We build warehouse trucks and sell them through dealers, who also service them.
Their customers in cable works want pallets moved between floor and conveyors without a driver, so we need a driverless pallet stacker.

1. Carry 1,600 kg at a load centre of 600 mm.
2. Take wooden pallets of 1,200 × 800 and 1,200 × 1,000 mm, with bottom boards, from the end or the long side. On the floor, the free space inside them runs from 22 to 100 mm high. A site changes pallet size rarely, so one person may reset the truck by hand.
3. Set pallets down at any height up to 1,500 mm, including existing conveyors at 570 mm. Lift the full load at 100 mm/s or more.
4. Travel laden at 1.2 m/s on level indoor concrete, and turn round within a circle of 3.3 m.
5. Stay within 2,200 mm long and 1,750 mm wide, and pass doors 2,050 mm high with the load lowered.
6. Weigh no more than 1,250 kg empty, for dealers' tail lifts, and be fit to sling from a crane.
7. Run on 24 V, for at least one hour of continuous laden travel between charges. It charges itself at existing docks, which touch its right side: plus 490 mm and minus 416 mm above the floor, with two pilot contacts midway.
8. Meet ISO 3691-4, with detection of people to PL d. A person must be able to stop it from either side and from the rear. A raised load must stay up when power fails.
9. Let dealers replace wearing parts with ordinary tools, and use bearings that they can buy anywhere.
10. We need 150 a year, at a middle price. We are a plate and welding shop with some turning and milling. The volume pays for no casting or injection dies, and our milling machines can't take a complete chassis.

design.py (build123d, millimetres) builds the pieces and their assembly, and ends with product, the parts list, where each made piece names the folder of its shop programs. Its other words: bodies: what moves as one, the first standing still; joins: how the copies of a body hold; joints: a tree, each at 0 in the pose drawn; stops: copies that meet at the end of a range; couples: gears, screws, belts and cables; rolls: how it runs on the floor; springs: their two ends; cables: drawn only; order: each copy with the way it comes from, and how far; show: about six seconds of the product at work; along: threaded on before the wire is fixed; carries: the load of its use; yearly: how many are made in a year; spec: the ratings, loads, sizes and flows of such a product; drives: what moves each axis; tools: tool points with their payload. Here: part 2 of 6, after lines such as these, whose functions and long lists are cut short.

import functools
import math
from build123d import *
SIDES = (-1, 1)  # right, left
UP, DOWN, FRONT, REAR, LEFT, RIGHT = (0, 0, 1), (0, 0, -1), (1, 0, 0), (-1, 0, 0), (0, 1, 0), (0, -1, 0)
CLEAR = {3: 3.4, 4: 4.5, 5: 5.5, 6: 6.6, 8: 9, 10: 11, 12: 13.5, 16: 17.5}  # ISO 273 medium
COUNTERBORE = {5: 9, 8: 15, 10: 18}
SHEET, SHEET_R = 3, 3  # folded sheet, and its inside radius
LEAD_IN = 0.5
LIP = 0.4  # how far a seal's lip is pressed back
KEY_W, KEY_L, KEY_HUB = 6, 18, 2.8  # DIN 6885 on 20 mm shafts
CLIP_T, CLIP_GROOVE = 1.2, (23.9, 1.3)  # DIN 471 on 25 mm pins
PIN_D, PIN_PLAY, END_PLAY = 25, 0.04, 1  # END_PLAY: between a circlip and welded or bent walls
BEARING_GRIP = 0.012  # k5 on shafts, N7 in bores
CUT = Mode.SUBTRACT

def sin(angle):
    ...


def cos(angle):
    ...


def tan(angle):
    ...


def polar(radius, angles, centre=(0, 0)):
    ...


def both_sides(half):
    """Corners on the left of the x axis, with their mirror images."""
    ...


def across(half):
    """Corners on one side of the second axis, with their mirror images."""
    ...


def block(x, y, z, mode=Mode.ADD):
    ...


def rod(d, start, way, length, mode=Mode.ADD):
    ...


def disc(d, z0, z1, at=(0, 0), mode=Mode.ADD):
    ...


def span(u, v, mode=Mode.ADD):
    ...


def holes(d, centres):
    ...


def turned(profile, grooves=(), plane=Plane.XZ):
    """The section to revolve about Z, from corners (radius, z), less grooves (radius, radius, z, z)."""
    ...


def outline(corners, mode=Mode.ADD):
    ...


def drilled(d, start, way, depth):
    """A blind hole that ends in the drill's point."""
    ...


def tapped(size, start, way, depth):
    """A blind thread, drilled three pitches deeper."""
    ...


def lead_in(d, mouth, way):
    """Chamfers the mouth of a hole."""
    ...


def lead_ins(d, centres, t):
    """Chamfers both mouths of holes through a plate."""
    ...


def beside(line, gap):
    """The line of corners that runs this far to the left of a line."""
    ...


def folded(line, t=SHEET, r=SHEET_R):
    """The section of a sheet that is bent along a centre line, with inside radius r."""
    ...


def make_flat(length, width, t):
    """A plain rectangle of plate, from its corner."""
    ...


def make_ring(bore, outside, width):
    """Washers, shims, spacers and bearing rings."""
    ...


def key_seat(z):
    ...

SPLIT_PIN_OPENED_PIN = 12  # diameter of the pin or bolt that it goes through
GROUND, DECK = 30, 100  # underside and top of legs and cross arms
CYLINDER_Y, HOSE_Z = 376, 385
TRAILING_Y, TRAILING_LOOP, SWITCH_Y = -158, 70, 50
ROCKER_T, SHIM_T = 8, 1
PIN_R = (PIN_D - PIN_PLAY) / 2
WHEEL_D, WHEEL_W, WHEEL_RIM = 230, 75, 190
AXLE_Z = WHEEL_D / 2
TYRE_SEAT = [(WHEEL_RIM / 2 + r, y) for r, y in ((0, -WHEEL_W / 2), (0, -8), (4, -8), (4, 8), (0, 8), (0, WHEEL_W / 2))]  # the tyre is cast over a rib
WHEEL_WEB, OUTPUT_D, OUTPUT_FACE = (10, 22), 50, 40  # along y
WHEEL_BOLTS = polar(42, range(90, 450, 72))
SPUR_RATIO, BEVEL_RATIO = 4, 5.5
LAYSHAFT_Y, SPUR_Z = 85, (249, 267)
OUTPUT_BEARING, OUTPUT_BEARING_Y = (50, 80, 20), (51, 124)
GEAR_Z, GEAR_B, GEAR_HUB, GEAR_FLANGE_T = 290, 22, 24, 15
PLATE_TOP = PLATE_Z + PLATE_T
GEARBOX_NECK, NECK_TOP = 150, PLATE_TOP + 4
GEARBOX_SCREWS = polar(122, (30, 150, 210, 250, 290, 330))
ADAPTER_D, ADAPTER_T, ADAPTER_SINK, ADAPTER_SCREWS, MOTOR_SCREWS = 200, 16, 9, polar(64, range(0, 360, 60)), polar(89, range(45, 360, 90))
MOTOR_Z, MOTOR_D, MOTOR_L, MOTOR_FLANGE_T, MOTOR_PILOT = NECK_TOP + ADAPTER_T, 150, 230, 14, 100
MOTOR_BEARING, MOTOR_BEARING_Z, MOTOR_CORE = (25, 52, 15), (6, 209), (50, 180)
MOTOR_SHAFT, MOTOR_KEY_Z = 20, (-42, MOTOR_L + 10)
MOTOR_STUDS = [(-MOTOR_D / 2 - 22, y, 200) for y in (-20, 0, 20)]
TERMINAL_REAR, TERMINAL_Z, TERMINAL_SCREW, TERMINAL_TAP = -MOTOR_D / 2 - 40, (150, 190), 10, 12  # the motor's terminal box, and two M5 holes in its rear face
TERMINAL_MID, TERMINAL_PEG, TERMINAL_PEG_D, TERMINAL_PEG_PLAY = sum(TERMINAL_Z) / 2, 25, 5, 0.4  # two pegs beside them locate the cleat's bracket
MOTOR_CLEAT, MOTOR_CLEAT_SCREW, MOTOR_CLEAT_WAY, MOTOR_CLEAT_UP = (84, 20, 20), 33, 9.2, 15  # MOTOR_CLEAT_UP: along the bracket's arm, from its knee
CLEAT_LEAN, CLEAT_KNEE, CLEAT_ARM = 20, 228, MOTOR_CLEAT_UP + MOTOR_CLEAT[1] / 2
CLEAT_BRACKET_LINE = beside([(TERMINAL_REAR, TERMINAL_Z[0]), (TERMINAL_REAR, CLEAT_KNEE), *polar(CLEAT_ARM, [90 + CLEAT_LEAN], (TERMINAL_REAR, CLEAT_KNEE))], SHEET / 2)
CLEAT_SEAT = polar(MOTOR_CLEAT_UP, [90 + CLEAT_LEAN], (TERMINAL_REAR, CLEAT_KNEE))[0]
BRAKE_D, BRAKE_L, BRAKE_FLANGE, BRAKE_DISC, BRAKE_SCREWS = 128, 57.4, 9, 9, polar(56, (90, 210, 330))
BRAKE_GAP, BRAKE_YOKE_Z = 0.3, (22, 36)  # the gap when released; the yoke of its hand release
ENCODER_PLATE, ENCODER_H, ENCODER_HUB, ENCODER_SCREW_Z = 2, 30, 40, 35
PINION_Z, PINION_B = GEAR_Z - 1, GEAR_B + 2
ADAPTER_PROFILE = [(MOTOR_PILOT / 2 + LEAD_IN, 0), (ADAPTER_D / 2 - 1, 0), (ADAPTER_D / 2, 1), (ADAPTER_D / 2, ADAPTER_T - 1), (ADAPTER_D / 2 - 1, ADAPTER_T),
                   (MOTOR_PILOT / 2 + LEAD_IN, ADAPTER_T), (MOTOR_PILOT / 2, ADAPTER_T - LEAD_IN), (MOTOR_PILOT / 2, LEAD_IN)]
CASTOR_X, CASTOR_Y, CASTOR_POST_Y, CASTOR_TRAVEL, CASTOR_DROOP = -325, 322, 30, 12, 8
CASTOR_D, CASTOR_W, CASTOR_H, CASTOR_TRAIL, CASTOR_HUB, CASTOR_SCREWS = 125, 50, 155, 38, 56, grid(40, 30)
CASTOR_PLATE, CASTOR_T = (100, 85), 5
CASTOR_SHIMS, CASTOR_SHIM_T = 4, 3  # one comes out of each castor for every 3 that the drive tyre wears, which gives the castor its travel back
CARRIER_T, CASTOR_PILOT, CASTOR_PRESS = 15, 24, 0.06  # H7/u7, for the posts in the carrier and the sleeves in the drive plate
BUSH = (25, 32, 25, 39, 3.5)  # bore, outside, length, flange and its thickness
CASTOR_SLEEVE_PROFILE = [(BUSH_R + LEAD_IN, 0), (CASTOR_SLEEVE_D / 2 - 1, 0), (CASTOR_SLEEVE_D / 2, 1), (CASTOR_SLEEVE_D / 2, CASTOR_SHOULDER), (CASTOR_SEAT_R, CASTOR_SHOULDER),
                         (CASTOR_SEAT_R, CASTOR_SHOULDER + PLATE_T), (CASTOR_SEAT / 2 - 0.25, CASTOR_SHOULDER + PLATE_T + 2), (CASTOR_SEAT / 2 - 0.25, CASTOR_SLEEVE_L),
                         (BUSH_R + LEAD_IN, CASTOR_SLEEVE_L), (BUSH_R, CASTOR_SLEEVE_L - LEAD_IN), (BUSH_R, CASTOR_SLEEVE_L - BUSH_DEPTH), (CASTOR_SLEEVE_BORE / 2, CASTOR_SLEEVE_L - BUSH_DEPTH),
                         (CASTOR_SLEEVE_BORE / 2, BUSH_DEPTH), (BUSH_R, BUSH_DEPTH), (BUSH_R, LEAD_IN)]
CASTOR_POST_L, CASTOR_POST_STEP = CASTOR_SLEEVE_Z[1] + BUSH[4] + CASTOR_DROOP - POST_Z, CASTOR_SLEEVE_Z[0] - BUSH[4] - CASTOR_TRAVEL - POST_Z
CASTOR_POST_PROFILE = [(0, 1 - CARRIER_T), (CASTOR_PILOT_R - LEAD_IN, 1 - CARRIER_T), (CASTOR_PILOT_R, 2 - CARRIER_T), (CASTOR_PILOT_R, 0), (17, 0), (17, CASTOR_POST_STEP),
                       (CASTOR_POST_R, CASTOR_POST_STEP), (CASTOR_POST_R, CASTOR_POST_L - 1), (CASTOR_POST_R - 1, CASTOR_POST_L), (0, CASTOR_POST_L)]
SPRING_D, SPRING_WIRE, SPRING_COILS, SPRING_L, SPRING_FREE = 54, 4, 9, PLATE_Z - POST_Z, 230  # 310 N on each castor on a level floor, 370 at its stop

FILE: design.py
def make_steering_shaft():
    """Z = 0 is the pinion's lower face."""
    with BuildPart() as shaft:
        disc(19.98, LEAD_IN, PINION_B)
        disc(26, PINION_B, PLATE_TOP - PINION_Z - 10.1)
        key_seat(3)
        disc(8, 0, 20, mode=CUT)
    return shaft.part


def make_gearbox_housing():
    """Spur and bevel reducer; the origin lies on the floor under the steering axis."""
    axle = lambda d, y0, y1, mode=Mode.ADD: rod(d, (0, y0, AXLE_Z), LEFT, y1 - y0, mode)
    with BuildPart() as housing:
        disc(272, GEAR_Z - GEAR_FLANGE_T, GEAR_Z)
        disc(GEARBOX_NECK - 0.04, GEAR_Z, NECK_TOP)
        disc(MOTOR_PILOT - 0.04, NECK_TOP, NECK_TOP + 5)
        disc(110, 240, GEAR_Z - GEAR_FLANGE_T)
        disc(160, 240, GEAR_Z - GEAR_FLANGE_T, (0, LAYSHAFT_Y))
        with BuildSketch(Plane.XY.offset(AXLE_Z)):
            with Locations((0, 92)):
                RectangleRounded(104, 96, 25)
        extrude(amount=240 - AXLE_Z)
        axle(112, OUTPUT_FACE + 2, 90)
        axle(168, 88, 152)
        axle(152, 97, OUTPUT_BEARING_Y[1], CUT)
        axle(60, OUTPUT_FACE, 100, CUT)
        axle(72, OUTPUT_FACE, OUTPUT_BEARING_Y[0], CUT)
        for y in OUTPUT_BEARING_Y:
            axle(OUTPUT_BEARING[1], y, y + OUTPUT_BEARING[2], CUT)
        disc(36, 162, 205, (0, LAYSHAFT_Y), CUT)
        disc(26.1, 205, 283, (0, LAYSHAFT_Y), CUT)
        disc(142, SPUR_Z[0] - 0.1, SPUR_Z[1] + 0.1, (0, LAYSHAFT_Y), CUT)
        disc(40, SPUR_Z[0] - 0.1, SPUR_Z[1] + 0.1, mode=CUT)
        disc(30.1, SPUR_Z[1], 338, mode=CUT)
        disc(90, 338, NECK_TOP + 5, mode=CUT)
        for at in GEARBOX_SCREWS:
            disc(CLEAR[10], GEAR_Z - GEAR_FLANGE_T, GEAR_Z, at, CUT)
        for at in ADAPTER_SCREWS:
            disc(8, NECK_TOP - 22, NECK_TOP, at, CUT)
    return housing.part


def make_input_pinion():
    with BuildPart() as pinion:
        disc(2 * LAYSHAFT_Y / (SPUR_RATIO + 1) - 0.4, *SPUR_Z)
        disc(30, SPUR_Z[1], 339)
        disc(44, 339, 372)
        disc(MOTOR_SHAFT, 343, 372, mode=CUT)
        block((-KEY_W / 2, KEY_W / 2), (0, 10 + KEY_HUB), (343, 372), CUT)
    return pinion.part


def make_layshaft():
    """Spur wheel and bevel pinion."""
    with BuildPart() as shaft:
        wheel = LAYSHAFT_Y * SPUR_RATIO / (SPUR_RATIO + 1) - 0.2
        revolve(turned([(0, 168), (10, 168), (14, 188), (13, 190), (13, SPUR_Z[0]), (wheel, SPUR_Z[0]), (wheel, SPUR_Z[1]), (13, SPUR_Z[1]), (13, 282), (0, 282)]), Axis.Z)
    return shaft.part


def make_output_shaft():
    """Wheel flange, shaft and crown wheel; Z lies along the axle."""
    r = OUTPUT_D / 2 - 0.02
    with BuildPart() as shaft:
        revolve(turned([(0, WHEEL_WEB[0]), (r, WHEEL_WEB[0]), (r, WHEEL_WEB[1]), (55, WHEEL_WEB[1]), (55, OUTPUT_FACE), (r, OUTPUT_FACE), (r, 100), (53, 100), (53, 98),
                        (73, 99.6), (74, 112), (34, 118), (34, 123.9), (r, 123.9), (r, 143), (0, 143)]), Axis.Z)
        for at in WHEEL_BOLTS:
            disc(12, WHEEL_WEB[1], OUTPUT_FACE, at, CUT)
    return shaft.part


def make_wheel_centre():
    rim, half = WHEEL_RIM / 2, WHEEL_W / 2
    with BuildPart() as centre:
        revolve(turned([(OUTPUT_D / 2, WHEEL_WEB[0]), (rim - 14, WHEEL_WEB[0]), (rim - 9, -half), *TYRE_SEAT, (rim - 10, half),
                        (rim - 14, WHEEL_WEB[1]), (OUTPUT_D / 2, WHEEL_WEB[1])]), Axis.Z)
        for at in WHEEL_BOLTS:
            disc(CLEAR[12], *WHEEL_WEB, at, CUT)
    return centre.part


def make_tyre():
    with BuildPart() as tyre:
        disc(WHEEL_D, -WHEEL_W / 2, WHEEL_W / 2)
        fillet(tyre.edges().filter_by(GeomType.CIRCLE), 6)
        revolve(turned([(0, -WHEEL_W / 2), *TYRE_SEAT, (0, WHEEL_W / 2)]), Axis.Z, mode=CUT)
    return tyre.part


def make_motor_adapter():
    with BuildPart() as adapter:
        revolve(turned(ADAPTER_PROFILE), Axis.Z)
        for at in ADAPTER_SCREWS:
            disc(CLEAR[8], 0, ADAPTER_T, at, CUT)
            disc(COUNTERBORE[8], ADAPTER_T - ADAPTER_SINK, ADAPTER_T, at, CUT)
        for at in MOTOR_SCREWS:
            disc(8, 0, ADAPTER_T, at, CUT)
    return adapter.part


def make_motor_housing():
    with BuildPart() as housing:
        disc(ADAPTER_D, 0, MOTOR_FLANGE_T)
        disc(MOTOR_PILOT - 0.04, -4, 0)
        disc(MOTOR_D, MOTOR_FLANGE_T, MOTOR_L)
        with BuildSketch(Plane.XY.offset(40)):
            with PolarLocations(MOTOR_D / 2 + 2, 24):
                Rectangle(8, 4)
        extrude(amount=105)
        block((TERMINAL_REAR, -MOTOR_D / 2 + 10), (-35, 35), TERMINAL_Z)
        for x, y, z in MOTOR_STUDS:
            disc(12, TERMINAL_Z[1], z, (x, y))
        for s in SIDES:
            rod(5, (TERMINAL_REAR, s * TERMINAL_SCREW, TERMINAL_MID), FRONT, TERMINAL_TAP, CUT)
            rod(TERMINAL_PEG_D, (TERMINAL_REAR, s * TERMINAL_PEG, TERMINAL_MID), REAR, SHEET)
        chamfer(housing.edges().group_by(Axis.X)[0], LEAD_IN)
        disc(MOTOR_D - 14, MOTOR_BEARING_Z[0] + MOTOR_BEARING[2], MOTOR_BEARING_Z[1], mode=CUT)
        disc(MOTOR_BEARING[1], MOTOR_BEARING_Z[0], MOTOR_BEARING_Z[1] + MOTOR_BEARING[2], mode=CUT)
        disc(27, -4, MOTOR_L, mode=CUT)
        for at in MOTOR_SCREWS:
            disc(CLEAR[8], 0, MOTOR_FLANGE_T, at, CUT)
        for at in BRAKE_SCREWS:
            disc(6, MOTOR_L - 15, MOTOR_L, at, CUT)
    return housing.part


def make_cleat_bracket():
    """On the motor's terminal box; X points to the front from the steering axis, Y up from the motor's flange."""
    with BuildPart() as bracket:
        extrude(folded(CLEAT_BRACKET_LINE), amount=MOTOR_CLEAT[0] / 2, both=True)
        for s in SIDES:
            rod(CLEAR[5], (TERMINAL_REAR, TERMINAL_MID, s * TERMINAL_SCREW), REAR, SHEET, CUT)
            rod(TERMINAL_PEG_D + TERMINAL_PEG_PLAY, (TERMINAL_REAR, TERMINAL_MID, s * TERMINAL_PEG), REAR, SHEET, CUT)
            rod(CLEAR[5], (*CLEAT_SEAT, s * MOTOR_CLEAT_SCREW), (-cos(CLEAT_LEAN), -sin(CLEAT_LEAN), 0), SHEET, CUT)
    return bracket.part


def make_motor_cleat():
    length, width, height = MOTOR_CLEAT
    with BuildPart() as cleat:
        with BuildSketch():
            RectangleRounded(length, width, 3)
        extrude(amount=height)
        for s in SIDES:
            disc(CLEAR[5], 0, height / 2, (s * MOTOR_CLEAT_SCREW, 0), CUT)
            disc(5, height / 2, height, (s * MOTOR_CLEAT_SCREW, 0), CUT)
        for _, u, _ in MOTOR_STUDS:
            rod(MOTOR_CLEAT_WAY, (u, -width, height / 2), LEFT, 2 * width, CUT)
    return cleat.part


def make_motor_stator():
    low, high = MOTOR_CORE
    with BuildPart() as stator:
        revolve(turned([(40.6, low), (45, low), (45, low - 20), (62, low - 20), (62, low), (MOTOR_D / 2 - 7, low), (MOTOR_D / 2 - 7, high), (62, high), (62, high + 20),
                        (45, high + 20), (45, high), (40.6, high)]), Axis.Z)
    return stator.part


def make_motor_rotor():
    with BuildPart() as rotor:
        disc(MOTOR_SHAFT - 0.02, MOTOR_KEY_Z[0] - 3, MOTOR_KEY_Z[1] + KEY_L + 3)
        disc(MOTOR_BEARING[0] - 0.04, 0, MOTOR_L)
        disc(31, MOTOR_BEARING_Z[0] + MOTOR_BEARING[2] + 0.1, MOTOR_BEARING_Z[1] - 0.1)
        disc(80, *MOTOR_CORE)
        disc(10, MOTOR_L, MOTOR_L + BRAKE_L + ENCODER_HUB)
        for z in MOTOR_KEY_Z:
            key_seat(z)
    return rotor.part


def make_brake_body():
    with BuildPart() as body:
        disc(BRAKE_D, 0, BRAKE_L)
        chamfer(body.edges().group_by(Axis.Z)[-1], 1.3)
        disc(BRAKE_D, BRAKE_FLANGE, BRAKE_FLANGE + BRAKE_DISC + BRAKE_GAP, mode=CUT)
        for at in BRAKE_SCREWS:
            disc(10, 0, BRAKE_L, at)
            disc(6.4, 0, BRAKE_L, at, CUT)
        disc(35, 0, BRAKE_L, mode=CUT)
        rod(10, (-BRAKE_D / 2 + 2, 0, 40), REAR, 10)
        with BuildSketch(Plane.XY.offset(BRAKE_YOKE_Z[0])):
            Circle(BRAKE_D / 2 + 6)
            Circle(BRAKE_D / 2 + 2, mode=CUT)
            span((-BRAKE_D, -8), (-BRAKE_D, BRAKE_D), CUT)
            for s in SIDES:
                span((-4, 4), (s * (BRAKE_D / 2 - 1), s * (BRAKE_D / 2 + 3)))
        extrude(amount=BRAKE_YOKE_Z[1] - BRAKE_YOKE_Z[0])
        disc(10, BRAKE_YOKE_Z[0], BRAKE_L + ENCODER_HUB, (BRAKE_D / 2 + 9, 0))
    return body.part


def make_brake_disc():
    with BuildPart() as rotor:
        disc(100, BRAKE_FLANGE + BRAKE_GAP / 2, BRAKE_FLANGE + BRAKE_DISC + BRAKE_GAP / 2)
        disc(34, BRAKE_FLANGE + BRAKE_GAP / 2, BRAKE_FLANGE + 20)
        disc(MOTOR_SHAFT, 0, 40, mode=CUT)
        block((-KEY_W / 2, KEY_W / 2), (0, 10 + KEY_HUB), (0, 40), CUT)
    return rotor.part


def make_encoder_body():
    with BuildPart() as body:
        with BuildSketch():
            Circle(BRAKE_D / 2 - 1)
            holes(6.4, BRAKE_SCREWS)
        extrude(amount=ENCODER_PLATE)
        disc(58, ENCODER_PLATE, ENCODER_H)
        rod(10, (-27, 0, 18), REAR, 14)
        disc(20.1, 0, ENCODER_H, mode=CUT)
    return body.part


def make_encoder_hub():
    with BuildPart() as hub:
        disc(20, 1, ENCODER_HUB)
        disc(10, 0, ENCODER_HUB, mode=CUT)
        rod(4, (0, 0, ENCODER_SCREW_Z), REAR, 10, CUT)
    return hub.part


# ---------------------------------------------------------------- sprung castors
def make_castor_carrier():
    posts = [(0, s * CASTOR_POST_Y) for s in SIDES]
    with BuildPart() as carrier:
        with BuildSketch():
            RectangleRounded(110, 130, 12)
            holes(8, [(v, u) for u, v in CASTOR_SCREWS])
            holes(CASTOR_PILOT, posts)
        extrude(amount=CARRIER_T)
        lead_ins(CASTOR_PILOT, posts, CARRIER_T)
    return carrier.part


def make_castor_post():
    """Z = 0 is the carrier's top."""
    with BuildPart() as post:
        revolve(turned(CASTOR_POST_PROFILE), Axis.Z)
        tapped(12, (0, 0, CASTOR_POST_L), DOWN, 24)
    return post.part


def make_castor_sleeve():
    with BuildPart() as sleeve:
        revolve(turned(CASTOR_SLEEVE_PROFILE), Axis.Z)
    return sleeve.part


def make_castor_spring():
    return make_ring(SPRING_D - 2 * SPRING_WIRE, SPRING_D, SPRING_L)


def make_castor_bush():
    bore, outside, length, flange, t = BUSH
    with BuildPart() as bush:
        revolve(turned([(bore / 2, t), (flange / 2, t), (flange / 2, 0), (outside / 2, 0), (outside / 2, t - length + 0.6), (outside / 2 - 0.6, t - length), (bore / 2, t - length)]), Axis.Z)
    return bush.part


def make_castor_shim():
    with BuildPart() as shim:
        with BuildSketch():
            RectangleRounded(*CASTOR_PLATE, 7.5)
            holes(CLEAR[8], CASTOR_SCREWS)
        extrude(amount=CASTOR_SHIM_T)
    return shim.part


def make_castor_plate():
    with BuildPart() as plate:
        with BuildSketch():
            RectangleRounded(*CASTOR_PLATE, 7.5)
            holes(CLEAR[8], CASTOR_SCREWS)
        extrude(amount=-CASTOR_T)
        revolve(turned([(0, -CASTOR_T), (23, -CASTOR_T), (29, -10), (8, -10), (8, -21.2), (12, -21.2), (8, -24), (0, -24)]), Axis.Z)
    return plate.part


def make_castor_fork():
    axle, half = CASTOR_D / 2 - CASTOR_H, CASTOR_HUB / 2
    with BuildPart() as fork:
        with BuildSketch(Plane.XZ):
            outline([(32, -16), (-32, -16), (-CASTOR_TRAIL - 16, axle), (-CASTOR_TRAIL - 10, axle - 15), (-CASTOR_TRAIL + 10, axle - 15), (32, -30)])
        extrude(amount=half + CASTOR_T, both=True)
        block((-CASTOR_D, CASTOR_D), (-half, half), (-CASTOR_H, -16 - CASTOR_T), CUT)
        disc(62, -16, -10.1)
        disc(16.2, -24, 0, mode=CUT)
        rod(15, (-CASTOR_TRAIL, -half - 2 * CASTOR_T, axle), LEFT, CASTOR_HUB + 4 * CASTOR_T)
    return fork.part


def make_castor_wheel():
    r, half, hub = CASTOR_D / 2, CASTOR_W / 2, CASTOR_HUB / 2 - 0.2
    with BuildPart() as wheel:
        revolve(turned(both_sides([(7.6, hub), (18, hub), (20, 7), (41, 7), (43, half), (r - 5, half), (r, half - 5)])), Axis.Z)
    return wheel.part


# ---------------------------------------------------------------- mast; heights are those with the forks down
MAST_UP = 310
STROKE = 800  # of the inner mast, and the carriage goes twice as far
FORK_UP = 2 * MAST_UP
MAST_X, RAIL_W, RAIL_H, RAIL_WALL = 115, 135, 58, 23
MAST_REAR = MAST_X - RAIL_W / 2
OUTER_Y, OUTER_TOP, INNER_TOP = 338, 1310, 1335  # fingers have room under the lowered top plate
STUB_L, GUIDE_D, GUIDE_W, GUIDE_BORE, STUB_FLANGE = 44, 88.4, 30, 45, (60, 9)  # combined mast rollers, picked in oversizes to the gauged track
INNER_Y = OUTER_Y - RAIL_WALL - STUB_L
CHEEK_Y, CHEEK_T = INNER_Y - RAIL_WALL - STUB_L, 20
INNER_ROLLER_Z, CARRIAGE_ROLLER_Z = (146, 468), (150, 484)
MAST_TIE_Z, MAST_TIE_W, THICK = 395, 44, 25  # THICK: heavy plate
SLING_Z, SLING_T, SLING_HOLE = (1196, 1286), 15, 22  # the upper ties take shackles, by which the whole truck is slung
LOWER_TIE_Z, LOWER_TIE_T = (110, 200), 15
TOP_X, TOP_HALF, TOP_T, EYE_Y = (40, 183), 412, 40, 310
CHAIN_Y, CHAIN_D, PULLEY_X, PULLEY_Z, PULLEY_R = 110, 15, 83, INNER_TOP - 72, 55
CHAIN_X = (PULLEY_X - PULLEY_R, PULLEY_X + PULLEY_R)
FIXED_BAR_Z, MOVING_BAR_Z, MOVING_BAR_X = 950, 235, (105, 172)  # tops of the bars that the chains end on
PULLEY_BEARING, PULLEY_W, LUG_T, LUG_R = (25, 62, 17), 44, 12, 28  # 6305
LUG_Y = PULLEY_W / 2 + SHIM_T + 0.2
PULLEY_SEAT, PULLEY_BORE = PULLEY_W / 2 - PULLEY_BEARING[2], (PULLEY_BEARING[1] - BEARING_GRIP) / 2
PULLEY_RIB = (18, PULLEY_SEAT - 1)  # keeps the spacer on the axis until the pin goes in
PULLEY_PROFILE = both_sides([PULLEY_RIB, (28, PULLEY_RIB[1]), (28, PULLEY_SEAT), (PULLEY_BORE, PULLEY_SEAT), (PULLEY_BORE, PULLEY_W / 2 - LEAD_IN), (PULLEY_BORE + LEAD_IN, PULLEY_W / 2),
                             (58, PULLEY_W / 2), (59, PULLEY_W / 2 - 1)])
PULLEY_GROOVES = [(PULLEY_R - CHAIN_D / 2, 59, -13, 13)]
TRAILING_D, SHEAVE_R, SHEAVE_HALF = 7, 61, -TRAILING_Y - CHAIN_Y - LUG_Y - LUG_T - SHIM_T
SHEAVE_PROFILE = both_sides([(PIN_D / 2 + 0.1, SHEAVE_HALF - LEAD_IN), (PIN_D / 2 + 0.6, SHEAVE_HALF), (SHEAVE_R - 1, SHEAVE_HALF), (SHEAVE_R, SHEAVE_HALF - 1)])
SHEAVE_GROOVES = [(PULLEY_R - TRAILING_D / 2, SHEAVE_R, -5, 5)]
PIN_GRIP = {False: 2 * (LUG_Y + LUG_T) + END_PLAY, True: 2 * (LUG_Y + LUG_T + SHEAVE_HALF) + SHIM_T + END_PLAY}  # without and with the cable sheave
NUT_16 = (16, 24, 14.8)
ANCHOR_STUD, ANCHOR_NECK, ANCHOR_TOP, ANCHOR_D, ANCHOR_PIN_Z = -60, 25, 61, 28, 53
# A lock nut jams the nut that bears the load, and a split pin through the plain tip keeps both on
ANCHOR_TIP_D, ANCHOR_END, SPLIT_PIN_HOLE, SPLIT_PIN_Z = SPLIT_PIN_OPENED_PIN, -72, 3.2, -64
ANCHOR_SLOT, ANCHOR_SLOT_Y = (5.2, 18), 4.95  # two slots take the inner plate pairs of a leaf chain ISO 4347 LH1044
ANCHOR_PIN_HOLE, ANCHOR_PIN_D, ANCHOR_GRIP = 6, 5.94, ANCHOR_D + 0.4  # the chain's own pin size
E_RING = (5, 11, 0.7, 4.1)  # DIN 6799: groove, outside, thickness and mouth
ANCHOR_PROFILE = [(0, ANCHOR_END), (ANCHOR_TIP_D / 2 - LEAD_IN, ANCHOR_END), (ANCHOR_TIP_D / 2, ANCHOR_END + LEAD_IN), (ANCHOR_TIP_D / 2, ANCHOR_STUD), (6.5, ANCHOR_STUD), (8, ANCHOR_STUD + 1.5),
                  (8, ANCHOR_NECK), (ANCHOR_D / 2, ANCHOR_NECK), (ANCHOR_D / 2, ANCHOR_TOP - 1), (ANCHOR_D / 2 - 1, ANCHOR_TOP), (0, ANCHOR_TOP)]
ANCHOR_GROOVES = [(6.6, 8, ANCHOR_NECK - 5, ANCHOR_NECK)]
TOP_SWITCH_X, TOP_SWITCH_SCREW = 20, 20  # it sees the lower tie at the end of the stroke
HEIGHT_SENSOR_SCREW, HEIGHT_SENSOR_H, WIRE_X, WIRE_END_L = 45, 82, 126, 14  # the draw wire measures from the carriage to the base
CABLE_GLAND_D, CABLE_GLAND_H = 16, 22  # M16 x 1.5, at both ends of the trailing cable
# The trailing cable's standing gland rides on a sprung sleeve, with a slack loop below it: the sleeve rises with 3 % of chain wear, and sinks when the forks land
TENSION_TRAVEL, TENSION_HOLE, TENSION_WASHER = (-15, 45), 20, (17, 30, 3)
TENSION_SPRING_D, TENSION_WIRE, TENSION_COILS, TENSION_L, TENSION_FREE = 29, 2, 14, 95, 140  # 18 to 53 N on the cable
TENSION_TOP, TENSION_STEP, TENSION_SEAT, TENSION_R = -TENSION_TRAVEL[0], -THICK - TENSION_TRAVEL[1], -THICK - TENSION_L, (TENSION_HOLE - 0.2) / 2
TENSION_END, TENSION_THREAD = TENSION_SEAT - 5, 16
TENSION_PROFILE = [(0, TENSION_END), (14.5, TENSION_END), (15.5, TENSION_END + 1), (15.5, TENSION_SEAT), (12, TENSION_SEAT), (12, TENSION_STEP), (TENSION_R, TENSION_STEP),
                   (TENSION_R, TENSION_TOP - LEAD_IN), (TENSION_R - LEAD_IN, TENSION_TOP), (0, TENSION_TOP)]
KEEPER_HALF, KEEPER_T, KEEPER_GAP = 38, 10, 3  # over the sheave's rim


def make_rail(length):
    """A mast channel along Z, its back on the X axis."""
    with BuildPart() as rail:
        with BuildSketch():
            span((-RAIL_W / 2, RAIL_W / 2), (0, RAIL_H))
            span((RAIL_WALL - RAIL_W / 2, RAIL_W / 2 - RAIL_WALL), (RAIL_WALL, RAIL_H), CUT)
        extrude(amount=length)
    return rail.part


def make_mast_tie():
    return make_flat(MAST_REAR, MAST_TIE_W, THICK)


def make_sling_lug():
    """Ties an outer rail's top to the front wall."""
    with BuildPart() as lug:
        with BuildSketch():
            span((0, MAST_REAR), SLING_Z)
            holes(SLING_HOLE, [(MAST_REAR / 2, SLING_Z[1] - 28)])
        extrude(amount=SLING_T)
    return lug.part


def make_fixed_bar():
    """Ties the outer rails to the front wall and holds the chains' standing ends."""
    with BuildPart() as bar:
        with BuildSketch():
            inner = OUTER_Y - RAIL_H + 2
            outline(both_sides([(0, OUTER_Y), (MAST_REAR, OUTER_Y), (MAST_REAR, inner), (MAST_REAR - 4.5, inner - 8)]))
            holes(CLEAR[16], [(CHAIN_X[0], s * CHAIN_Y) for s in SIDES])
            holes(TENSION_HOLE, [(CHAIN_X[0], TRAILING_Y)])
        extrude(amount=THICK)
        lead_in(TENSION_HOLE, (CHAIN_X[0], TRAILING_Y, 0), UP)
        for s in SIDES:
            tapped(4, (TOP_SWITCH_X, SWITCH_Y + s * TOP_SWITCH_SCREW, THICK), DOWN, 11)
    return bar.part


def make_lower_tie():
    return make_flat(2 * (INNER_Y - RAIL_H), LOWER_TIE_Z[1] - LOWER_TIE_Z[0], LOWER_TIE_T)


def make_top_plate():
    with BuildPart() as plate:
        with BuildSketch():
            outline(both_sides([(TOP_X[0], TOP_HALF - 110), (TOP_X[0] + 55, TOP_HALF), (TOP_X[1] - 35, TOP_HALF), (TOP_X[1], TOP_HALF - 60)]))
            fillet(vertices(), 30)
            holes(END_PIN_HOLE, [(MAST_X, s * CYLINDER_Y) for s in SIDES])
        extrude(amount=TOP_T)
        for s in SIDES:
            tapped(12, (MAST_X, s * EYE_Y, TOP_T), DOWN, 24)  # for eye bolts that lower the inner mast in, and then come out; the truck is slung by its lugs
    return plate.part


def make_guide_stub():
    """Weld stub of a combined roller; its end carries the side roller."""
    (flange, t), r = STUB_FLANGE, GUIDE_BORE / 2
    cap = t + GUIDE_W + 0.4
    with BuildPart() as stub:
        revolve(turned([(0, 0), (flange / 2, 0), (flange / 2, t), (r, t), (r, cap), (r + 5, cap), (r + 5, cap + 2), (10, cap + 2), (8, STUB_L - 0.2), (0, STUB_L - 0.2)]), Axis.Z)
    return stub.part


def make_guide_roller():
    with BuildPart() as roller:
        disc(GUIDE_D, STUB_FLANGE[1] + 0.2, STUB_FLANGE[1] + 0.2 + GUIDE_W)
        chamfer(roller.edges().filter_by(GeomType.CIRCLE), 2)
        disc(GUIDE_BORE + 0.1, 0, STUB_L, mode=CUT)
    return roller.part


def make_pulley_lug():
    with BuildPart() as lug:
        with BuildSketch():
            outline(across([(37, INNER_TOP - PULLEY_Z), (26, -LUG_R)]))
            fillet(vertices().group_by(Axis.Y)[0], 22)
            holes(PIN_D, [(0, 0)])
        extrude(amount=LUG_T)
        lead_ins(PIN_D, [(0, 0)], LUG_T)
        rod(6, (0, -LUG_R, LUG_T / 2), LEFT, LUG_R, CUT)
    return lug.part


def make_chain_pulley():
    with BuildPart() as pulley:
        revolve(turned(PULLEY_PROFILE, PULLEY_GROOVES), Axis.Z)
    return pulley.part


def make_cable_sheave():
    with BuildPart() as sheave:
        revolve(turned(SHEAVE_PROFILE, SHEAVE_GROOVES), Axis.Z)
    return sheave.part

def make_cable_keeper():
    """Welded under the top plate, so close over the sheave that the cable can't leave its groove; the origin lies on the pin."""
    with BuildPart() as keeper:
        with BuildSketch():
            span((-KEEPER_HALF, KEEPER_HALF), (SHEAVE_R - 7, INNER_TOP - PULLEY_Z))
            holes(2 * (SHEAVE_R + KEEPER_GAP), [(0, 0)])
        extrude(amount=KEEPER_T)
    return keeper.part


def make_tension_sleeve():
    """Z = 0 is the top of the fixed bar, in which it slides."""
    with BuildPart() as sleeve:
        revolve(turned(TENSION_PROFILE), Axis.Z)
        disc(CABLE_GLAND_D - FINE_PITCH, TENSION_END, TENSION_TOP, mode=CUT)
        disc(CABLE_GLAND_D, TENSION_TOP - TENSION_THREAD, TENSION_TOP, mode=CUT)  # M16 x 1.5
        lead_in(CABLE_GLAND_D - FINE_PITCH, (0, 0, TENSION_END), UP)
    return sleeve.part


def make_tension_spring():
    return make_ring(TENSION_SPRING_D - 2 * TENSION_WIRE, TENSION_SPRING_D, TENSION_L)


def pulley_pin_section(long):
    grip = PIN_GRIP[long]
    profile = [(0, -5), (15, -5), (16, -4), (16, 0), (PIN_R, 0), (PIN_R, grip + 3.5), (PIN_R - 1.5, grip + 7), (0, grip + 7)]
    return profile, [(CLIP_GROOVE[0] / 2, PIN_R, grip, grip + CLIP_GROOVE[1])]


def make_pulley_pin(long):
    with BuildPart() as pin:
        revolve(turned(*pulley_pin_section(long)), Axis.Z)
    return pin.part


def make_chain_anchor():
    """Z = 0 is the top of the bar that holds it."""
    with BuildPart() as anchor:
        revolve(turned(ANCHOR_PROFILE, ANCHOR_GROOVES), Axis.Z)
        with BuildSketch(Plane.XY.offset(ANCHOR_TOP)):
            with Locations(*[(0, s * ANCHOR_SLOT_Y) for s in SIDES]):
                Rectangle(2 * ANCHOR_D, ANCHOR_SLOT[0])
        extrude(amount=-ANCHOR_SLOT[1], mode=CUT)
        rod(ANCHOR_PIN_HOLE, (0, -ANCHOR_D, ANCHOR_PIN_Z), LEFT, 2 * ANCHOR_D, CUT)
        rod(SPLIT_PIN_HOLE, (0, -ANCHOR_D, SPLIT_PIN_Z), LEFT, 2 * ANCHOR_D, CUT)
    return anchor.part


def make_anchor_pin():
    """Z = 0 is under its head."""
    with BuildPart() as pin:
        radius, end = ANCHOR_PIN_D / 2, ANCHOR_GRIP + 3
        profile = [(0, -2), (4.5, -2), (4.5, 0), (radius, 0), (radius, end - LEAD_IN), (radius - LEAD_IN, end), (0, end)]
        revolve(turned(profile, [(E_RING[0] / 2, radius, ANCHOR_GRIP, ANCHOR_GRIP + E_RING[2] + 0.1)]), Axis.Z)
    return pin.part


def make_anchor_clip():
    groove, outside, thickness, mouth = E_RING
    with BuildPart() as clip:
        with BuildSketch():
            Circle(outside / 2)
            holes(groove, [(0, 0)])
            span((0, outside), (-mouth / 2, mouth / 2), CUT)
        extrude(amount=thickness)
    return clip.part


def make_height_sensor():
    """Z runs from its flange to the wire's outlet."""
    with BuildPart() as sensor:
        with BuildSketch():
            RectangleRounded(40, 2 * HEIGHT_SENSOR_SCREW + 14, 4)
            holes(CLEAR[4], [(0, s * HEIGHT_SENSOR_SCREW) for s in SIDES])
        extrude(amount=4)
        block((-20, 20), (-35, 35), (4, 70))
        fillet(sensor.edges().filter_by(Axis.X).group_by(Axis.Z)[-1], 15)
        disc(12, 70, HEIGHT_SENSOR_H)
    return sensor.part


def make_wire_end():
    with BuildPart() as end:
        with BuildSketch():
            RegularPolygon(4, 6, major_radius=False)
        extrude(amount=-WIRE_END_L)
        disc(4, 0, 8)
    return end.part


def make_cable_gland():
    with BuildPart() as gland:
        with BuildSketch():
            RegularPolygon(10, 6, major_radius=False)
        extrude(amount=14)
        disc(19, 14, CABLE_GLAND_H)
        fillet(gland.edges().group_by(Axis.Z)[-1], 4)
        disc(CABLE_GLAND_D, -15, 0)
        disc(TRAILING_D + 0.2, -15, CABLE_GLAND_H, mode=CUT)
    return gland.part


def make_top_switch():
    with BuildPart() as switch:
        with BuildSketch():
            RectangleRounded(20, 2 * TOP_SWITCH_SCREW + 12, 3)
            holes(CLEAR[4], [(0, s * TOP_SWITCH_SCREW) for s in SIDES])
        extrude(amount=4)
        block((-12, 23), (-13, 13), (0, 26))
    return switch.part


# ---------------------------------------------------------------- plunger cylinders; Z = 0 is the top of the seat
# Both ends rock on spherical washers, so that a cylinder follows the mast's lean and the rollers alone take the load's moment.
SEAT_Z, CLAMP_Z, CLAMP_T, CLAMP_PLAY = 345, 1180, 10, 6
ROD_D, TUBE_D, TUBE_BORE, HEAD_D, GLAND_D = 40, 60, 50, 70, 68
END_PIN, END_PIN_HOLE, CUSHION_T = 20, 22, 3  # each end's pin, its hole, and the rubber under its retaining washer
BALL_BORE, CONE_BORE, BALL_D, BALL_R, BALL_RIM, BALL_H = 21, 23.2, 36, 27, 2, 10.3  # DIN 6319 C and D; BALL_H: both together
FOOT_L, FOOT_SPIGOT, PORT_Z, PORT_DEPTH, OIL_WAY = 62, 8, HOSE_Z - SEAT_Z, 16, 9
GROOVE_ROOT, GROOVE_HALF = TUBE_BORE / 2 + 1, 3  # V groove between foot and tube, backed by the spigot
GLAND_TOP, GLAND_L, GLAND_FLANGE, GLAND_THREAD, FINE_PITCH = 955, 50, 12, 58, 1.5  # M58 x 1.5
PORT_X, PORT_FLAT = 2.5 - TUBE_D / 2, 27  # the flat on which the valve's ring seals, ISO 9974
SOCKET_D, SOCKET_L = 59, 20  # the head is centred on the tube's turned end and fillet-welded outside; no weld reaches the bore
BLEED_Z, BLEED_D, BLEED_L = SOCKET_L + 8, 8, 8  # DIN 906 M8 x 1, just under the gland
SLEEVE_L, SLEEVE_THREAD = 73, 26
SLEEVE_Z = GLAND_TOP - GLAND_FLANGE - SLEEVE_L
TUBE_L = SLEEVE_Z + SOCKET_L - FOOT_L
ROD_Z, ROD_STOP_L, ROD_STOP_LAND, ROD_STOP_R = GLAND_TOP - GLAND_L - STROKE, 32, 15, TUBE_BORE / 2 - 0.15  # the land never leaves the honed tube
ROD_SPIGOT, ROD_SPIGOT_L, ROD_STOP_SINK = 28, 8, 13
ROD_L = INNER_TOP - BALL_H - SEAT_Z - ROD_Z
ROD_END, FOOT_END = ROD_L + BALL_H + TOP_T + CUSHION_T, -THICK - CUSHION_T
ROD_PROFILE = [(0, 1 - ROD_SPIGOT_L), (ROD_SPIGOT / 2 - LEAD_IN, 1 - ROD_SPIGOT_L), (ROD_SPIGOT / 2 - 0.02, 1.5 - ROD_SPIGOT_L), (ROD_SPIGOT / 2 - 0.02, 0), (ROD_D / 2 - 0.3, 0), (ROD_D / 2, 0.3),
               (ROD_D / 2, ROD_L - 4), (ROD_D / 2 - 1.5, ROD_L), (END_PIN / 2, ROD_L), (END_PIN / 2, ROD_END - 1), (END_PIN / 2 - 1, ROD_END), (0, ROD_END)]
SEAL_Z, SEAL = 22, (ROD_D, 50, 7)
WIPER_L, O_RING_Z, O_RING = 6, 5.6, (46, 2.5)
FOOT_PROFILE = [(0, FOOT_END), (END_PIN / 2 - 1, FOOT_END), (END_PIN / 2, FOOT_END + 1), (END_PIN / 2, BALL_H), (TUBE_D / 2, BALL_H), (TUBE_D / 2, FOOT_L - GROOVE_HALF), (GROOVE_ROOT, FOOT_L),
                (TUBE_BORE / 2 - 0.1, FOOT_L), (TUBE_BORE / 2 - 0.1, FOOT_L + FOOT_SPIGOT - 1), (TUBE_BORE / 2 - 1.1, FOOT_L + FOOT_SPIGOT), (0, FOOT_L + FOOT_SPIGOT)]
TUBE_PROFILE = [(TUBE_BORE / 2, 0), (GROOVE_ROOT, 0), (TUBE_D / 2, GROOVE_HALF), (TUBE_D / 2, TUBE_L - SOCKET_L - 1), (SOCKET_D / 2 - 0.03, TUBE_L - SOCKET_L - 1),
                (SOCKET_D / 2 - 0.03, TUBE_L - LEAD_IN), (SOCKET_D / 2 - LEAD_IN, TUBE_L), (TUBE_BORE / 2 + LEAD_IN, TUBE_L), (TUBE_BORE / 2, TUBE_L - 1.5)]
SLEEVE_PROFILE = [(SOCKET_D / 2 + LEAD_IN, 0), (HEAD_D / 2, 0), (HEAD_D / 2, SLEEVE_L), (GLAND_THREAD / 2, SLEEVE_L), (GLAND_THREAD / 2, SLEEVE_L - SLEEVE_THREAD),
                  (TUBE_BORE / 2 + 1, SLEEVE_L - SLEEVE_THREAD), (TUBE_BORE / 2, SLEEVE_L - SLEEVE_THREAD - 2), (TUBE_BORE / 2, SOCKET_L), (SOCKET_D / 2, SOCKET_L), (SOCKET_D / 2, LEAD_IN)]
GLAND_PROFILE = [(ROD_D / 2 + 0.05, 0), (TUBE_BORE / 2 - 0.55, 0), (TUBE_BORE / 2 - 0.05, 1), (TUBE_BORE / 2 - 0.05, 17), (GLAND_THREAD / 2 - 1.2, 17), (GLAND_THREAD / 2, 18.2),
                 (GLAND_THREAD / 2, GLAND_L - GLAND_FLANGE), (GLAND_D / 2, GLAND_L - GLAND_FLANGE), (GLAND_D / 2, GLAND_L - 1), (GLAND_D / 2 - 1, GLAND_L), (SEAL[1] / 2, GLAND_L),
                 (SEAL[1] / 2, GLAND_L - WIPER_L), (ROD_D / 2 + 0.05, GLAND_L - WIPER_L)]
GLAND_GROOVES = [(O_RING[0] / 2, TUBE_BORE / 2, O_RING_Z - 1.7, O_RING_Z + 1.7), (GLAND_THREAD / 2 - 1.1, GLAND_THREAD / 2, GLAND_L - GLAND_FLANGE - 4, GLAND_L - GLAND_FLANGE)]
GLAND_INNER_GROOVES = [(ROD_D / 2, SEAL[1] / 2, SEAL_Z, SEAL_Z + SEAL[2] + 1)]
GLAND_PIN_HOLES = polar(29.5, (0, 180))
ROD_STOP_PROFILE = [(10, 0), (ROD_STOP_R - LEAD_IN, 0), (ROD_STOP_R, 1.5), (ROD_STOP_R, ROD_STOP_LAND), (TUBE_BORE / 2 - 1, ROD_STOP_LAND + 2), (TUBE_BORE / 2 - 1, ROD_STOP_L),
                    (ROD_SPIGOT / 2 + LEAD_IN, ROD_STOP_L), (ROD_SPIGOT / 2, ROD_STOP_L - LEAD_IN), (ROD_SPIGOT / 2, ROD_STOP_L - ROD_SPIGOT_L), (CLEAR[12] / 2, ROD_STOP_L - ROD_SPIGOT_L),
                    (CLEAR[12] / 2, ROD_STOP_SINK), (10, ROD_STOP_SINK)]


def make_cylinder_seat():
    """Welded to the outer rail's back."""
    with BuildPart() as seat:
        with BuildSketch():
            span((-44, 44), (OUTER_Y - CYLINDER_Y, 42))
            fillet(vertices().group_by(Axis.Y)[-1], 30)
            holes(END_PIN_HOLE, [(0, 0)])
        extrude(amount=THICK)
    return seat.part


def make_cylinder_guide():
    """A loose keeper on the outer rail's back; it holds the cylinder upright only until the inner mast is on."""
    r = TUBE_D / 2 + CLAMP_PLAY
    with BuildPart() as guide:
        with BuildSketch():
            for half, mode in ((r + CLAMP_T, Mode.ADD), (r, CUT)):
                Circle(half, mode=mode)
                span((-half, half), (-TUBE_D, 0), mode)
            span((-TUBE_D, TUBE_D), (-TUBE_D, OUTER_Y - CYLINDER_Y), CUT)
        extrude(amount=CLAMP_T)
    return guide.part


def make_spherical_washer(ball):
    """Z = 0 is the plate under the seat; the ball washer lies against the cylinder."""
    centre = BALL_H - BALL_RIM + math.sqrt(BALL_R**2 - (BALL_D / 2) ** 2)
    with BuildPart() as washer:
        disc(BALL_D, 0, BALL_H if ball else BALL_H - BALL_RIM - 1)
        with Locations((0, 0, centre)):
            Sphere(BALL_R, mode=Mode.INTERSECT if ball else CUT)
        disc(BALL_BORE if ball else CONE_BORE, 0, BALL_H, mode=CUT)
    return washer.part


def make_cylinder_foot():
    with BuildPart() as foot:
        revolve(turned(FOOT_PROFILE), Axis.Z)
        tapped(12, (0, 0, FOOT_END), UP, 24)
        drilled(OIL_WAY, (0, 0, FOOT_L + FOOT_SPIGOT), DOWN, FOOT_L + FOOT_SPIGOT - PORT_Z)
        block((-TUBE_D, PORT_X), (-TUBE_D, TUBE_D), (PORT_Z - PORT_FLAT / 2, PORT_Z + PORT_FLAT / 2), CUT)
        drilled(16 - FINE_PITCH, (PORT_X, 0, PORT_Z), FRONT, -PORT_X)
        rod(16, (PORT_X, 0, PORT_Z), FRONT, PORT_DEPTH, CUT)  # M16 x 1.5 port
    return foot.part


def make_cylinder_tube():
    with BuildPart() as tube:
        revolve(turned(TUBE_PROFILE), Axis.Z)
    return tube.part


def make_cylinder_head():
    with BuildPart() as head:
        revolve(turned(SLEEVE_PROFILE), Axis.Z)
        rod(BLEED_D, (0, 0, BLEED_Z), FRONT, HEAD_D, CUT)
    return head.part


def make_gland():
    with BuildPart() as gland:
        revolve(turned(GLAND_PROFILE, GLAND_GROOVES + GLAND_INNER_GROOVES), Axis.Z)
        for at in GLAND_PIN_HOLES:
            drilled(4.2, (*at, GLAND_L), DOWN, 6)  # for a pin spanner
    return gland.part


def make_rod():
    with BuildPart() as plunger:
        revolve(turned(ROD_PROFILE), Axis.Z)
        tapped(12, (0, 0, 1 - ROD_SPIGOT_L), UP, 24)
        tapped(12, (0, 0, ROD_END), DOWN, 24)
    return plunger.part


def make_rod_stop():
    """Centred on the rod's spigot, it guides the rod's foot and ends the stroke; the oil passes through its three holes."""
    with BuildPart() as stop:
        revolve(turned(ROD_STOP_PROFILE), Axis.Z)
        for at in polar(21.2, (0, 120, 240)):
            disc(3.2, 0, ROD_STOP_L, at, CUT)
    return stop.part


def make_rod_seal():
    """A U-cup whose lips open downward, to the oil."""
    inner, outer, height = SEAL[0] / 2, SEAL[1] / 2, SEAL[2]
    with BuildPart() as seal:
        revolve(turned([(inner + 0.3, height), (inner - LIP, 1.2), (inner + 0.3, 0), (inner + 1.3, 0), ((inner + outer) / 2, height - 2), (outer - 1.3, 0), (outer - 0.3, 0), (outer + LIP, 1.2), (outer - 0.3, height)]), Axis.Z)
    return seal.part


def make_o_ring():
    with BuildPart() as ring:
        Torus(sum(O_RING) / 2, O_RING[1] / 2)
    return ring.part


def make_burst_valve():
    """Hose-burst valve with the hose's union; Z = 0 is the port's mouth."""
    with BuildPart() as valve:
        with BuildSketch():
            RegularPolygon(11, 6, major_radius=False)
        extrude(amount=22)
        disc(16, -13, 0)
        disc(19, 22, 48)
        disc(8, -13, 48, mode=CUT)
    return valve.part


# ---------------------------------------------------------------- carriage and forks, ISO 2328 class 2A
FORK_L, FORK_W, FORK_T, FORK_TIP, FORK_Y = 1150, 100, 40, 22, 275
BAR_X, BAR_HALF, BAR_H, BAR_LIP, LIP_H = 222, 340, 100, 16, 13  # BAR_X: the carriage's face
LIP_ANGLE = 20  # ISO 2328: the back of each lip, and the flank of the hook that bears on it
LIP_ROOT = BAR_LIP + LIP_H * tan(LIP_ANGLE)
BAR_Z = (GROUND + 76, GROUND + 76 + 407)
FORK_FACE, FORK_TOP, HOOK_H = BAR_X + FORK_T, GROUND + FORK_T, 26
FORK_END, FORK_TAPER, HEEL_R = FORK_FACE + FORK_L, 500, 22
FORK_SOLE = [(BAR_X, GROUND), (FORK_END - FORK_TAPER, GROUND), (FORK_END, FORK_TOP - FORK_TIP)]
TIP_POCKET, TIP_SENSOR, TIP_SENSOR_X, TIP_SENSOR_SCREW = (56, 22), (34, 20, 10), FORK_END - 20, 10  # under each tip
TIP_SENSOR_Z = FORK_TOP - 8
# The tip sensor's lead is potted in an undercut groove in the fork's underside and back, so that the set resin is keyed in as well as bonded
LEAD_GROOVE, LEAD_GROOVE_Y, LEAD_GROOVE_TOP = [(6, 0, 2.5), (8, 2.5, 8)], 40, 330  # mouth and undercut: width, from and to what depth
LEAD_BED, POTTING_SUNK, POTTING_TOP = (4.6, 3.4, 8), 0.5, 280
LEAD_GROOVE_PLAN = [(BAR_X - 10, LEAD_GROOVE_Y), (FORK_END - 170, LEAD_GROOVE_Y), (FORK_END - 70, 0), (FORK_END - 40, 0)]
NOTCH_Y, LOCK_X, LOCK_TRAVEL = (110, 165, 220, FORK_Y), BAR_X - BAR_LIP / 2, 8
NOTCH_W, NOTCH_H, NOTCH_LEAD = 10, 12, 1.5  # right across the lip, so that the fork hangs on its hook and never on its pin
HOOK_TOP = BAR_Z[1] + HOOK_H
CHEEK_Z = (BAR_Z[0] + LIP_H + 8, BAR_Z[1] - LIP_H - 2)
SIDE_BAR_X, SIDE_BAR_Z, SIDE_BAR_T = (BAR_X - 32, BAR_X + 35), (BAR_Z[0] - 15, BAR_Z[1] + 2), 15
SIDE_BAR_SCREW_Z = (BAR_Z[0] + 55, BAR_Z[1] - 55)
SENSOR_PLATE_HALF, SENSOR_PLATE_T, SENSOR_PLATE_SCREW, PALLET_SENSOR_Z = 50, 6, 30, FORK_TOP + 12
PALLET_SENSOR_X, PHOTOCELL_L = FORK_FACE - 10, 40  # it sees the pallet's middle block, and once that is lifted, its deck
JUNCTION = (sum(MOVING_BAR_X) / 2, 56, 70, 35)  # x, and the sensor box's sizes


def make_fork_bar(upper):
    """Y = 0 is the lip's edge, Z = THICK the face; the upper bar is notched for the forks' lock pins."""
    with BuildPart() as bar:
        with BuildSketch():
            span((-BAR_HALF, BAR_HALF), (0, -BAR_H))
        extrude(amount=THICK)
        with BuildSketch(Plane.YZ):
            outline([(0, 0), (0, THICK - BAR_LIP), (-LIP_H, THICK - LIP_ROOT), (-LIP_H, 0)])
        extrude(amount=BAR_HALF, both=True, mode=CUT)
        for s in SIDES:
            tapped(12, (s * BAR_HALF, -55, THICK / 2), (-s, 0, 0), 24)
            tapped(6, (s * SENSOR_PLATE_SCREW, -55, THICK), DOWN, 14)
        if upper:
            with BuildSketch():
                with Locations(*[(s * y, 0) for s in SIDES for y in NOTCH_Y]):
                    outline(across([(NOTCH_W / 2 + NOTCH_LEAD, 0), (NOTCH_W / 2, -NOTCH_LEAD), (NOTCH_W / 2, -NOTCH_H)]))
            extrude(amount=THICK, mode=CUT)
    return bar.part


def make_cheek():
    with BuildPart() as cheek:
        with BuildSketch():
            span((MAST_X, BAR_X - THICK), CHEEK_Z)
            with Locations((MAST_X, sum(CARRIAGE_ROLLER_Z) / 2)):
                SlotCenterToCenter(CARRIAGE_ROLLER_Z[1] - CARRIAGE_ROLLER_Z[0], STUB_FLANGE[0] + 18, rotation=90)
        extrude(amount=CHEEK_T)
    return cheek.part


def make_moving_bar():
    with BuildPart() as bar:
        with BuildSketch():
            span(MOVING_BAR_X, (CHEEK_T - CHEEK_Y, CHEEK_Y - CHEEK_T))
            holes(CLEAR[16], [(CHAIN_X[1], s * CHAIN_Y) for s in SIDES])
            holes(CABLE_GLAND_D, [(CHAIN_X[1], TRAILING_Y)])
        extrude(amount=THICK)
        for s in SIDES:
            tapped(4, (JUNCTION[0], s * (JUNCTION[2] / 2 + 7), THICK), DOWN, 11)
            tapped(4, (WIRE_X, s * HEIGHT_SENSOR_SCREW, 0), UP, 11)
    return bar.part


def make_side_bar():
    with BuildPart() as bar:
        with BuildSketch():
            span(SIDE_BAR_X, SIDE_BAR_Z)
            fillet(vertices(), 15)
            holes(CLEAR[12], [(BAR_X - THICK / 2, z) for z in SIDE_BAR_SCREW_Z])
        extrude(amount=SIDE_BAR_T)
    return bar.part


def make_sensor_plate():
    """Carries the pallet sensor, and keeps the forks from the middle."""
    with BuildPart() as plate:
        with BuildSketch():
            span((-SENSOR_PLATE_HALF, SENSOR_PLATE_HALF), (PALLET_SENSOR_Z - 16, BAR_Z[1] - 25))
            fillet(vertices(), 10)
            holes(CLEAR[6], [(s * SENSOR_PLATE_SCREW, z) for s in SIDES for z in SIDE_BAR_SCREW_Z])
            holes(12.5, [(0, PALLET_SENSOR_Z)])
        extrude(amount=SENSOR_PLATE_T)
    return plate.part


def lead_way(width, near, far, top):
    """A band of this width along the fork's back and sole, between two depths."""
    sole = beside([(BAR_X, top), *FORK_SOLE], (near + far) / 2)
    with BuildPart() as way:
        extrude(Plane.XZ * folded(sole, far - near, HEEL_R - far), amount=FORK_W, both=True)
        extrude(folded(LEAD_GROOVE_PLAN, width, 23 - width / 2), amount=HOOK_TOP, mode=Mode.INTERSECT)
    return way.part


def make_lead_potting():
    """Fills the groove round the lead, from the fork's back to the sensor's pocket, and is struck off just inside the sole."""
    bands = [lead_way(width, max(near, POTTING_SUNK), far, POTTING_TOP) for width, near, far in LEAD_GROOVE]
    bed = lead_way(*LEAD_BED[:2], LEAD_BED[2] + 1, LEAD_GROOVE_TOP)
    with BuildPart() as potting:
        add(bands)
        add(bed, mode=CUT)
        split(bisect_by=Plane.YZ.offset(FORK_END - TIP_POCKET[0]), keep=Keep.BOTTOM)
    return potting.part


def make_fork():
    """Forged, with both hooks, a pocket for the tip sensor and a groove for its lead."""
    back, play = BAR_X - BAR_LIP - 16, 0.5
    groove = [lead_way(width, near or -1, far, LEAD_GROOVE_TOP) for width, near, far in LEAD_GROOVE]
    with BuildPart() as fork:
        with BuildSketch(Plane.XZ):
            outline([*FORK_SOLE, (FORK_END, FORK_TOP), (FORK_FACE, FORK_TOP), (FORK_FACE, HOOK_TOP - 15), (FORK_FACE - 15, HOOK_TOP), (BAR_X, HOOK_TOP)])
            fillet(vertices().sort_by_distance((FORK_FACE, FORK_TOP, 0))[0], 18)
            fillet(vertices().sort_by_distance((BAR_X, GROUND, 0))[0], HEEL_R)
        extrude(amount=FORK_W / 2, both=True)
        with BuildSketch():
            outline(both_sides([(0, FORK_W / 2 + 1), (FORK_END - 75, FORK_W / 2 + 1), (FORK_END, 24)]))
            fillet(vertices().group_by(Axis.X)[-1], 15)
        extrude(amount=HOOK_TOP, mode=Mode.INTERSECT)
        add(groove, mode=CUT)
        block((back, BAR_X), (-40, 40), (BAR_Z[1] - LIP_H + 1, HOOK_TOP))
        block((back, BAR_X), (-30, 30), (BAR_Z[0] - 22, BAR_Z[0] + LIP_H - 1))
        with BuildSketch(Plane.XZ):
            throat, mouth, low, high = BAR_X - BAR_LIP - play, BAR_X - LIP_ROOT - play, BAR_Z[0] - 1, BAR_Z[1]
            outline([(BAR_X, low), (BAR_X, high), (throat, high), (mouth, high - LIP_H), (mouth, low + LIP_H), (throat, low)])
        extrude(amount=FORK_W, both=True, mode=CUT)
        disc(16, BAR_Z[1], HOOK_TOP, (LOCK_X, 0), CUT)
        with BuildSketch(Plane.XY.offset(TIP_SENSOR_Z)):
            with Locations((FORK_END, 0)):
                RectangleRounded(2 * TIP_POCKET[0], TIP_POCKET[1], 5)
        extrude(amount=-FORK_T, mode=CUT)
        for s in SIDES:
            disc(3, TIP_SENSOR_Z, FORK_TOP, (TIP_SENSOR_X + s * TIP_SENSOR_SCREW, 0), CUT)
    return fork.part


def make_tip_sensor():
    """Z points down from the pocket's roof; it looks along +X."""
    with BuildPart() as sensor:
        with BuildSketch():
            RectangleRounded(*TIP_SENSOR[:2], 2)
            holes(CLEAR[3], [(s * TIP_SENSOR_SCREW, 0) for s in SIDES])
        extrude(amount=TIP_SENSOR[2])
    return sensor.part


def make_lock_body():
    """Index plunger; Z = 0 is the top of the fork's hook."""
    with BuildPart() as body:
        with BuildSketch():
            RegularPolygon(9.5, 6, major_radius=False)
        extrude(amount=8)
        disc(16, 0.5 - HOOK_H, 0)
        disc(8.06, -HOOK_H, 8, mode=CUT)
    return body.part


def make_lock_pin():
    with BuildPart() as pin:
        revolve(turned([(0, -HOOK_H - LOCK_TRAVEL + 0.5), (3.98, -HOOK_H - LOCK_TRAVEL + 0.5), (3.98, 8), (9, 8), (9, 24), (15.5, 28), (15.5, 34), (11, 37), (0, 37)]), Axis.Z)
    return pin.part


def make_photocell():
    """M12 x 1 barrel; it looks along +Z from Z = 0."""
    with BuildPart() as cell:
        disc(12, -PHOTOCELL_L, 0)
        chamfer(cell.edges().filter_by(GeomType.CIRCLE), LEAD_IN)
    return cell.part


# ---------------------------------------------------------------- cover
COVER_HALF = 448  # half width at the front edge
COVER_T = 6  # the formed wall
COVER_FRONT = -112  # front edge of the top
COVER_EDGE = -266  # front edge of the sides
COVER_FOOT = 242
COVER_TOP = 1295  # at the front edge
COVER_SLOPE = 8.5  # the top falls to the rear
COVER_DRAFT = 1
COVER_REAR, BROW_REAR = -478, -498
BROW_IN = 0.5  # the shell lies on its sides, not on the brow, while it is trimmed
COVER_BOW, COVER_CORNER = 2050, 114  # radii in plan
BEVEL_IN, BEVEL_LEAN, BEVEL_R, SHOULDER_R = 32, 40, 24, 30
RAMP, TONGUE_RAMP, BLEND = 38, 20, 22  # steps in the rear face lean by these angles, and are rounded
TAB_Z, TAB_R = 1183, 25  # lower edge of the top's side tabs, at the front
BROW_Z, TONGUE_Z = 1053, 1000
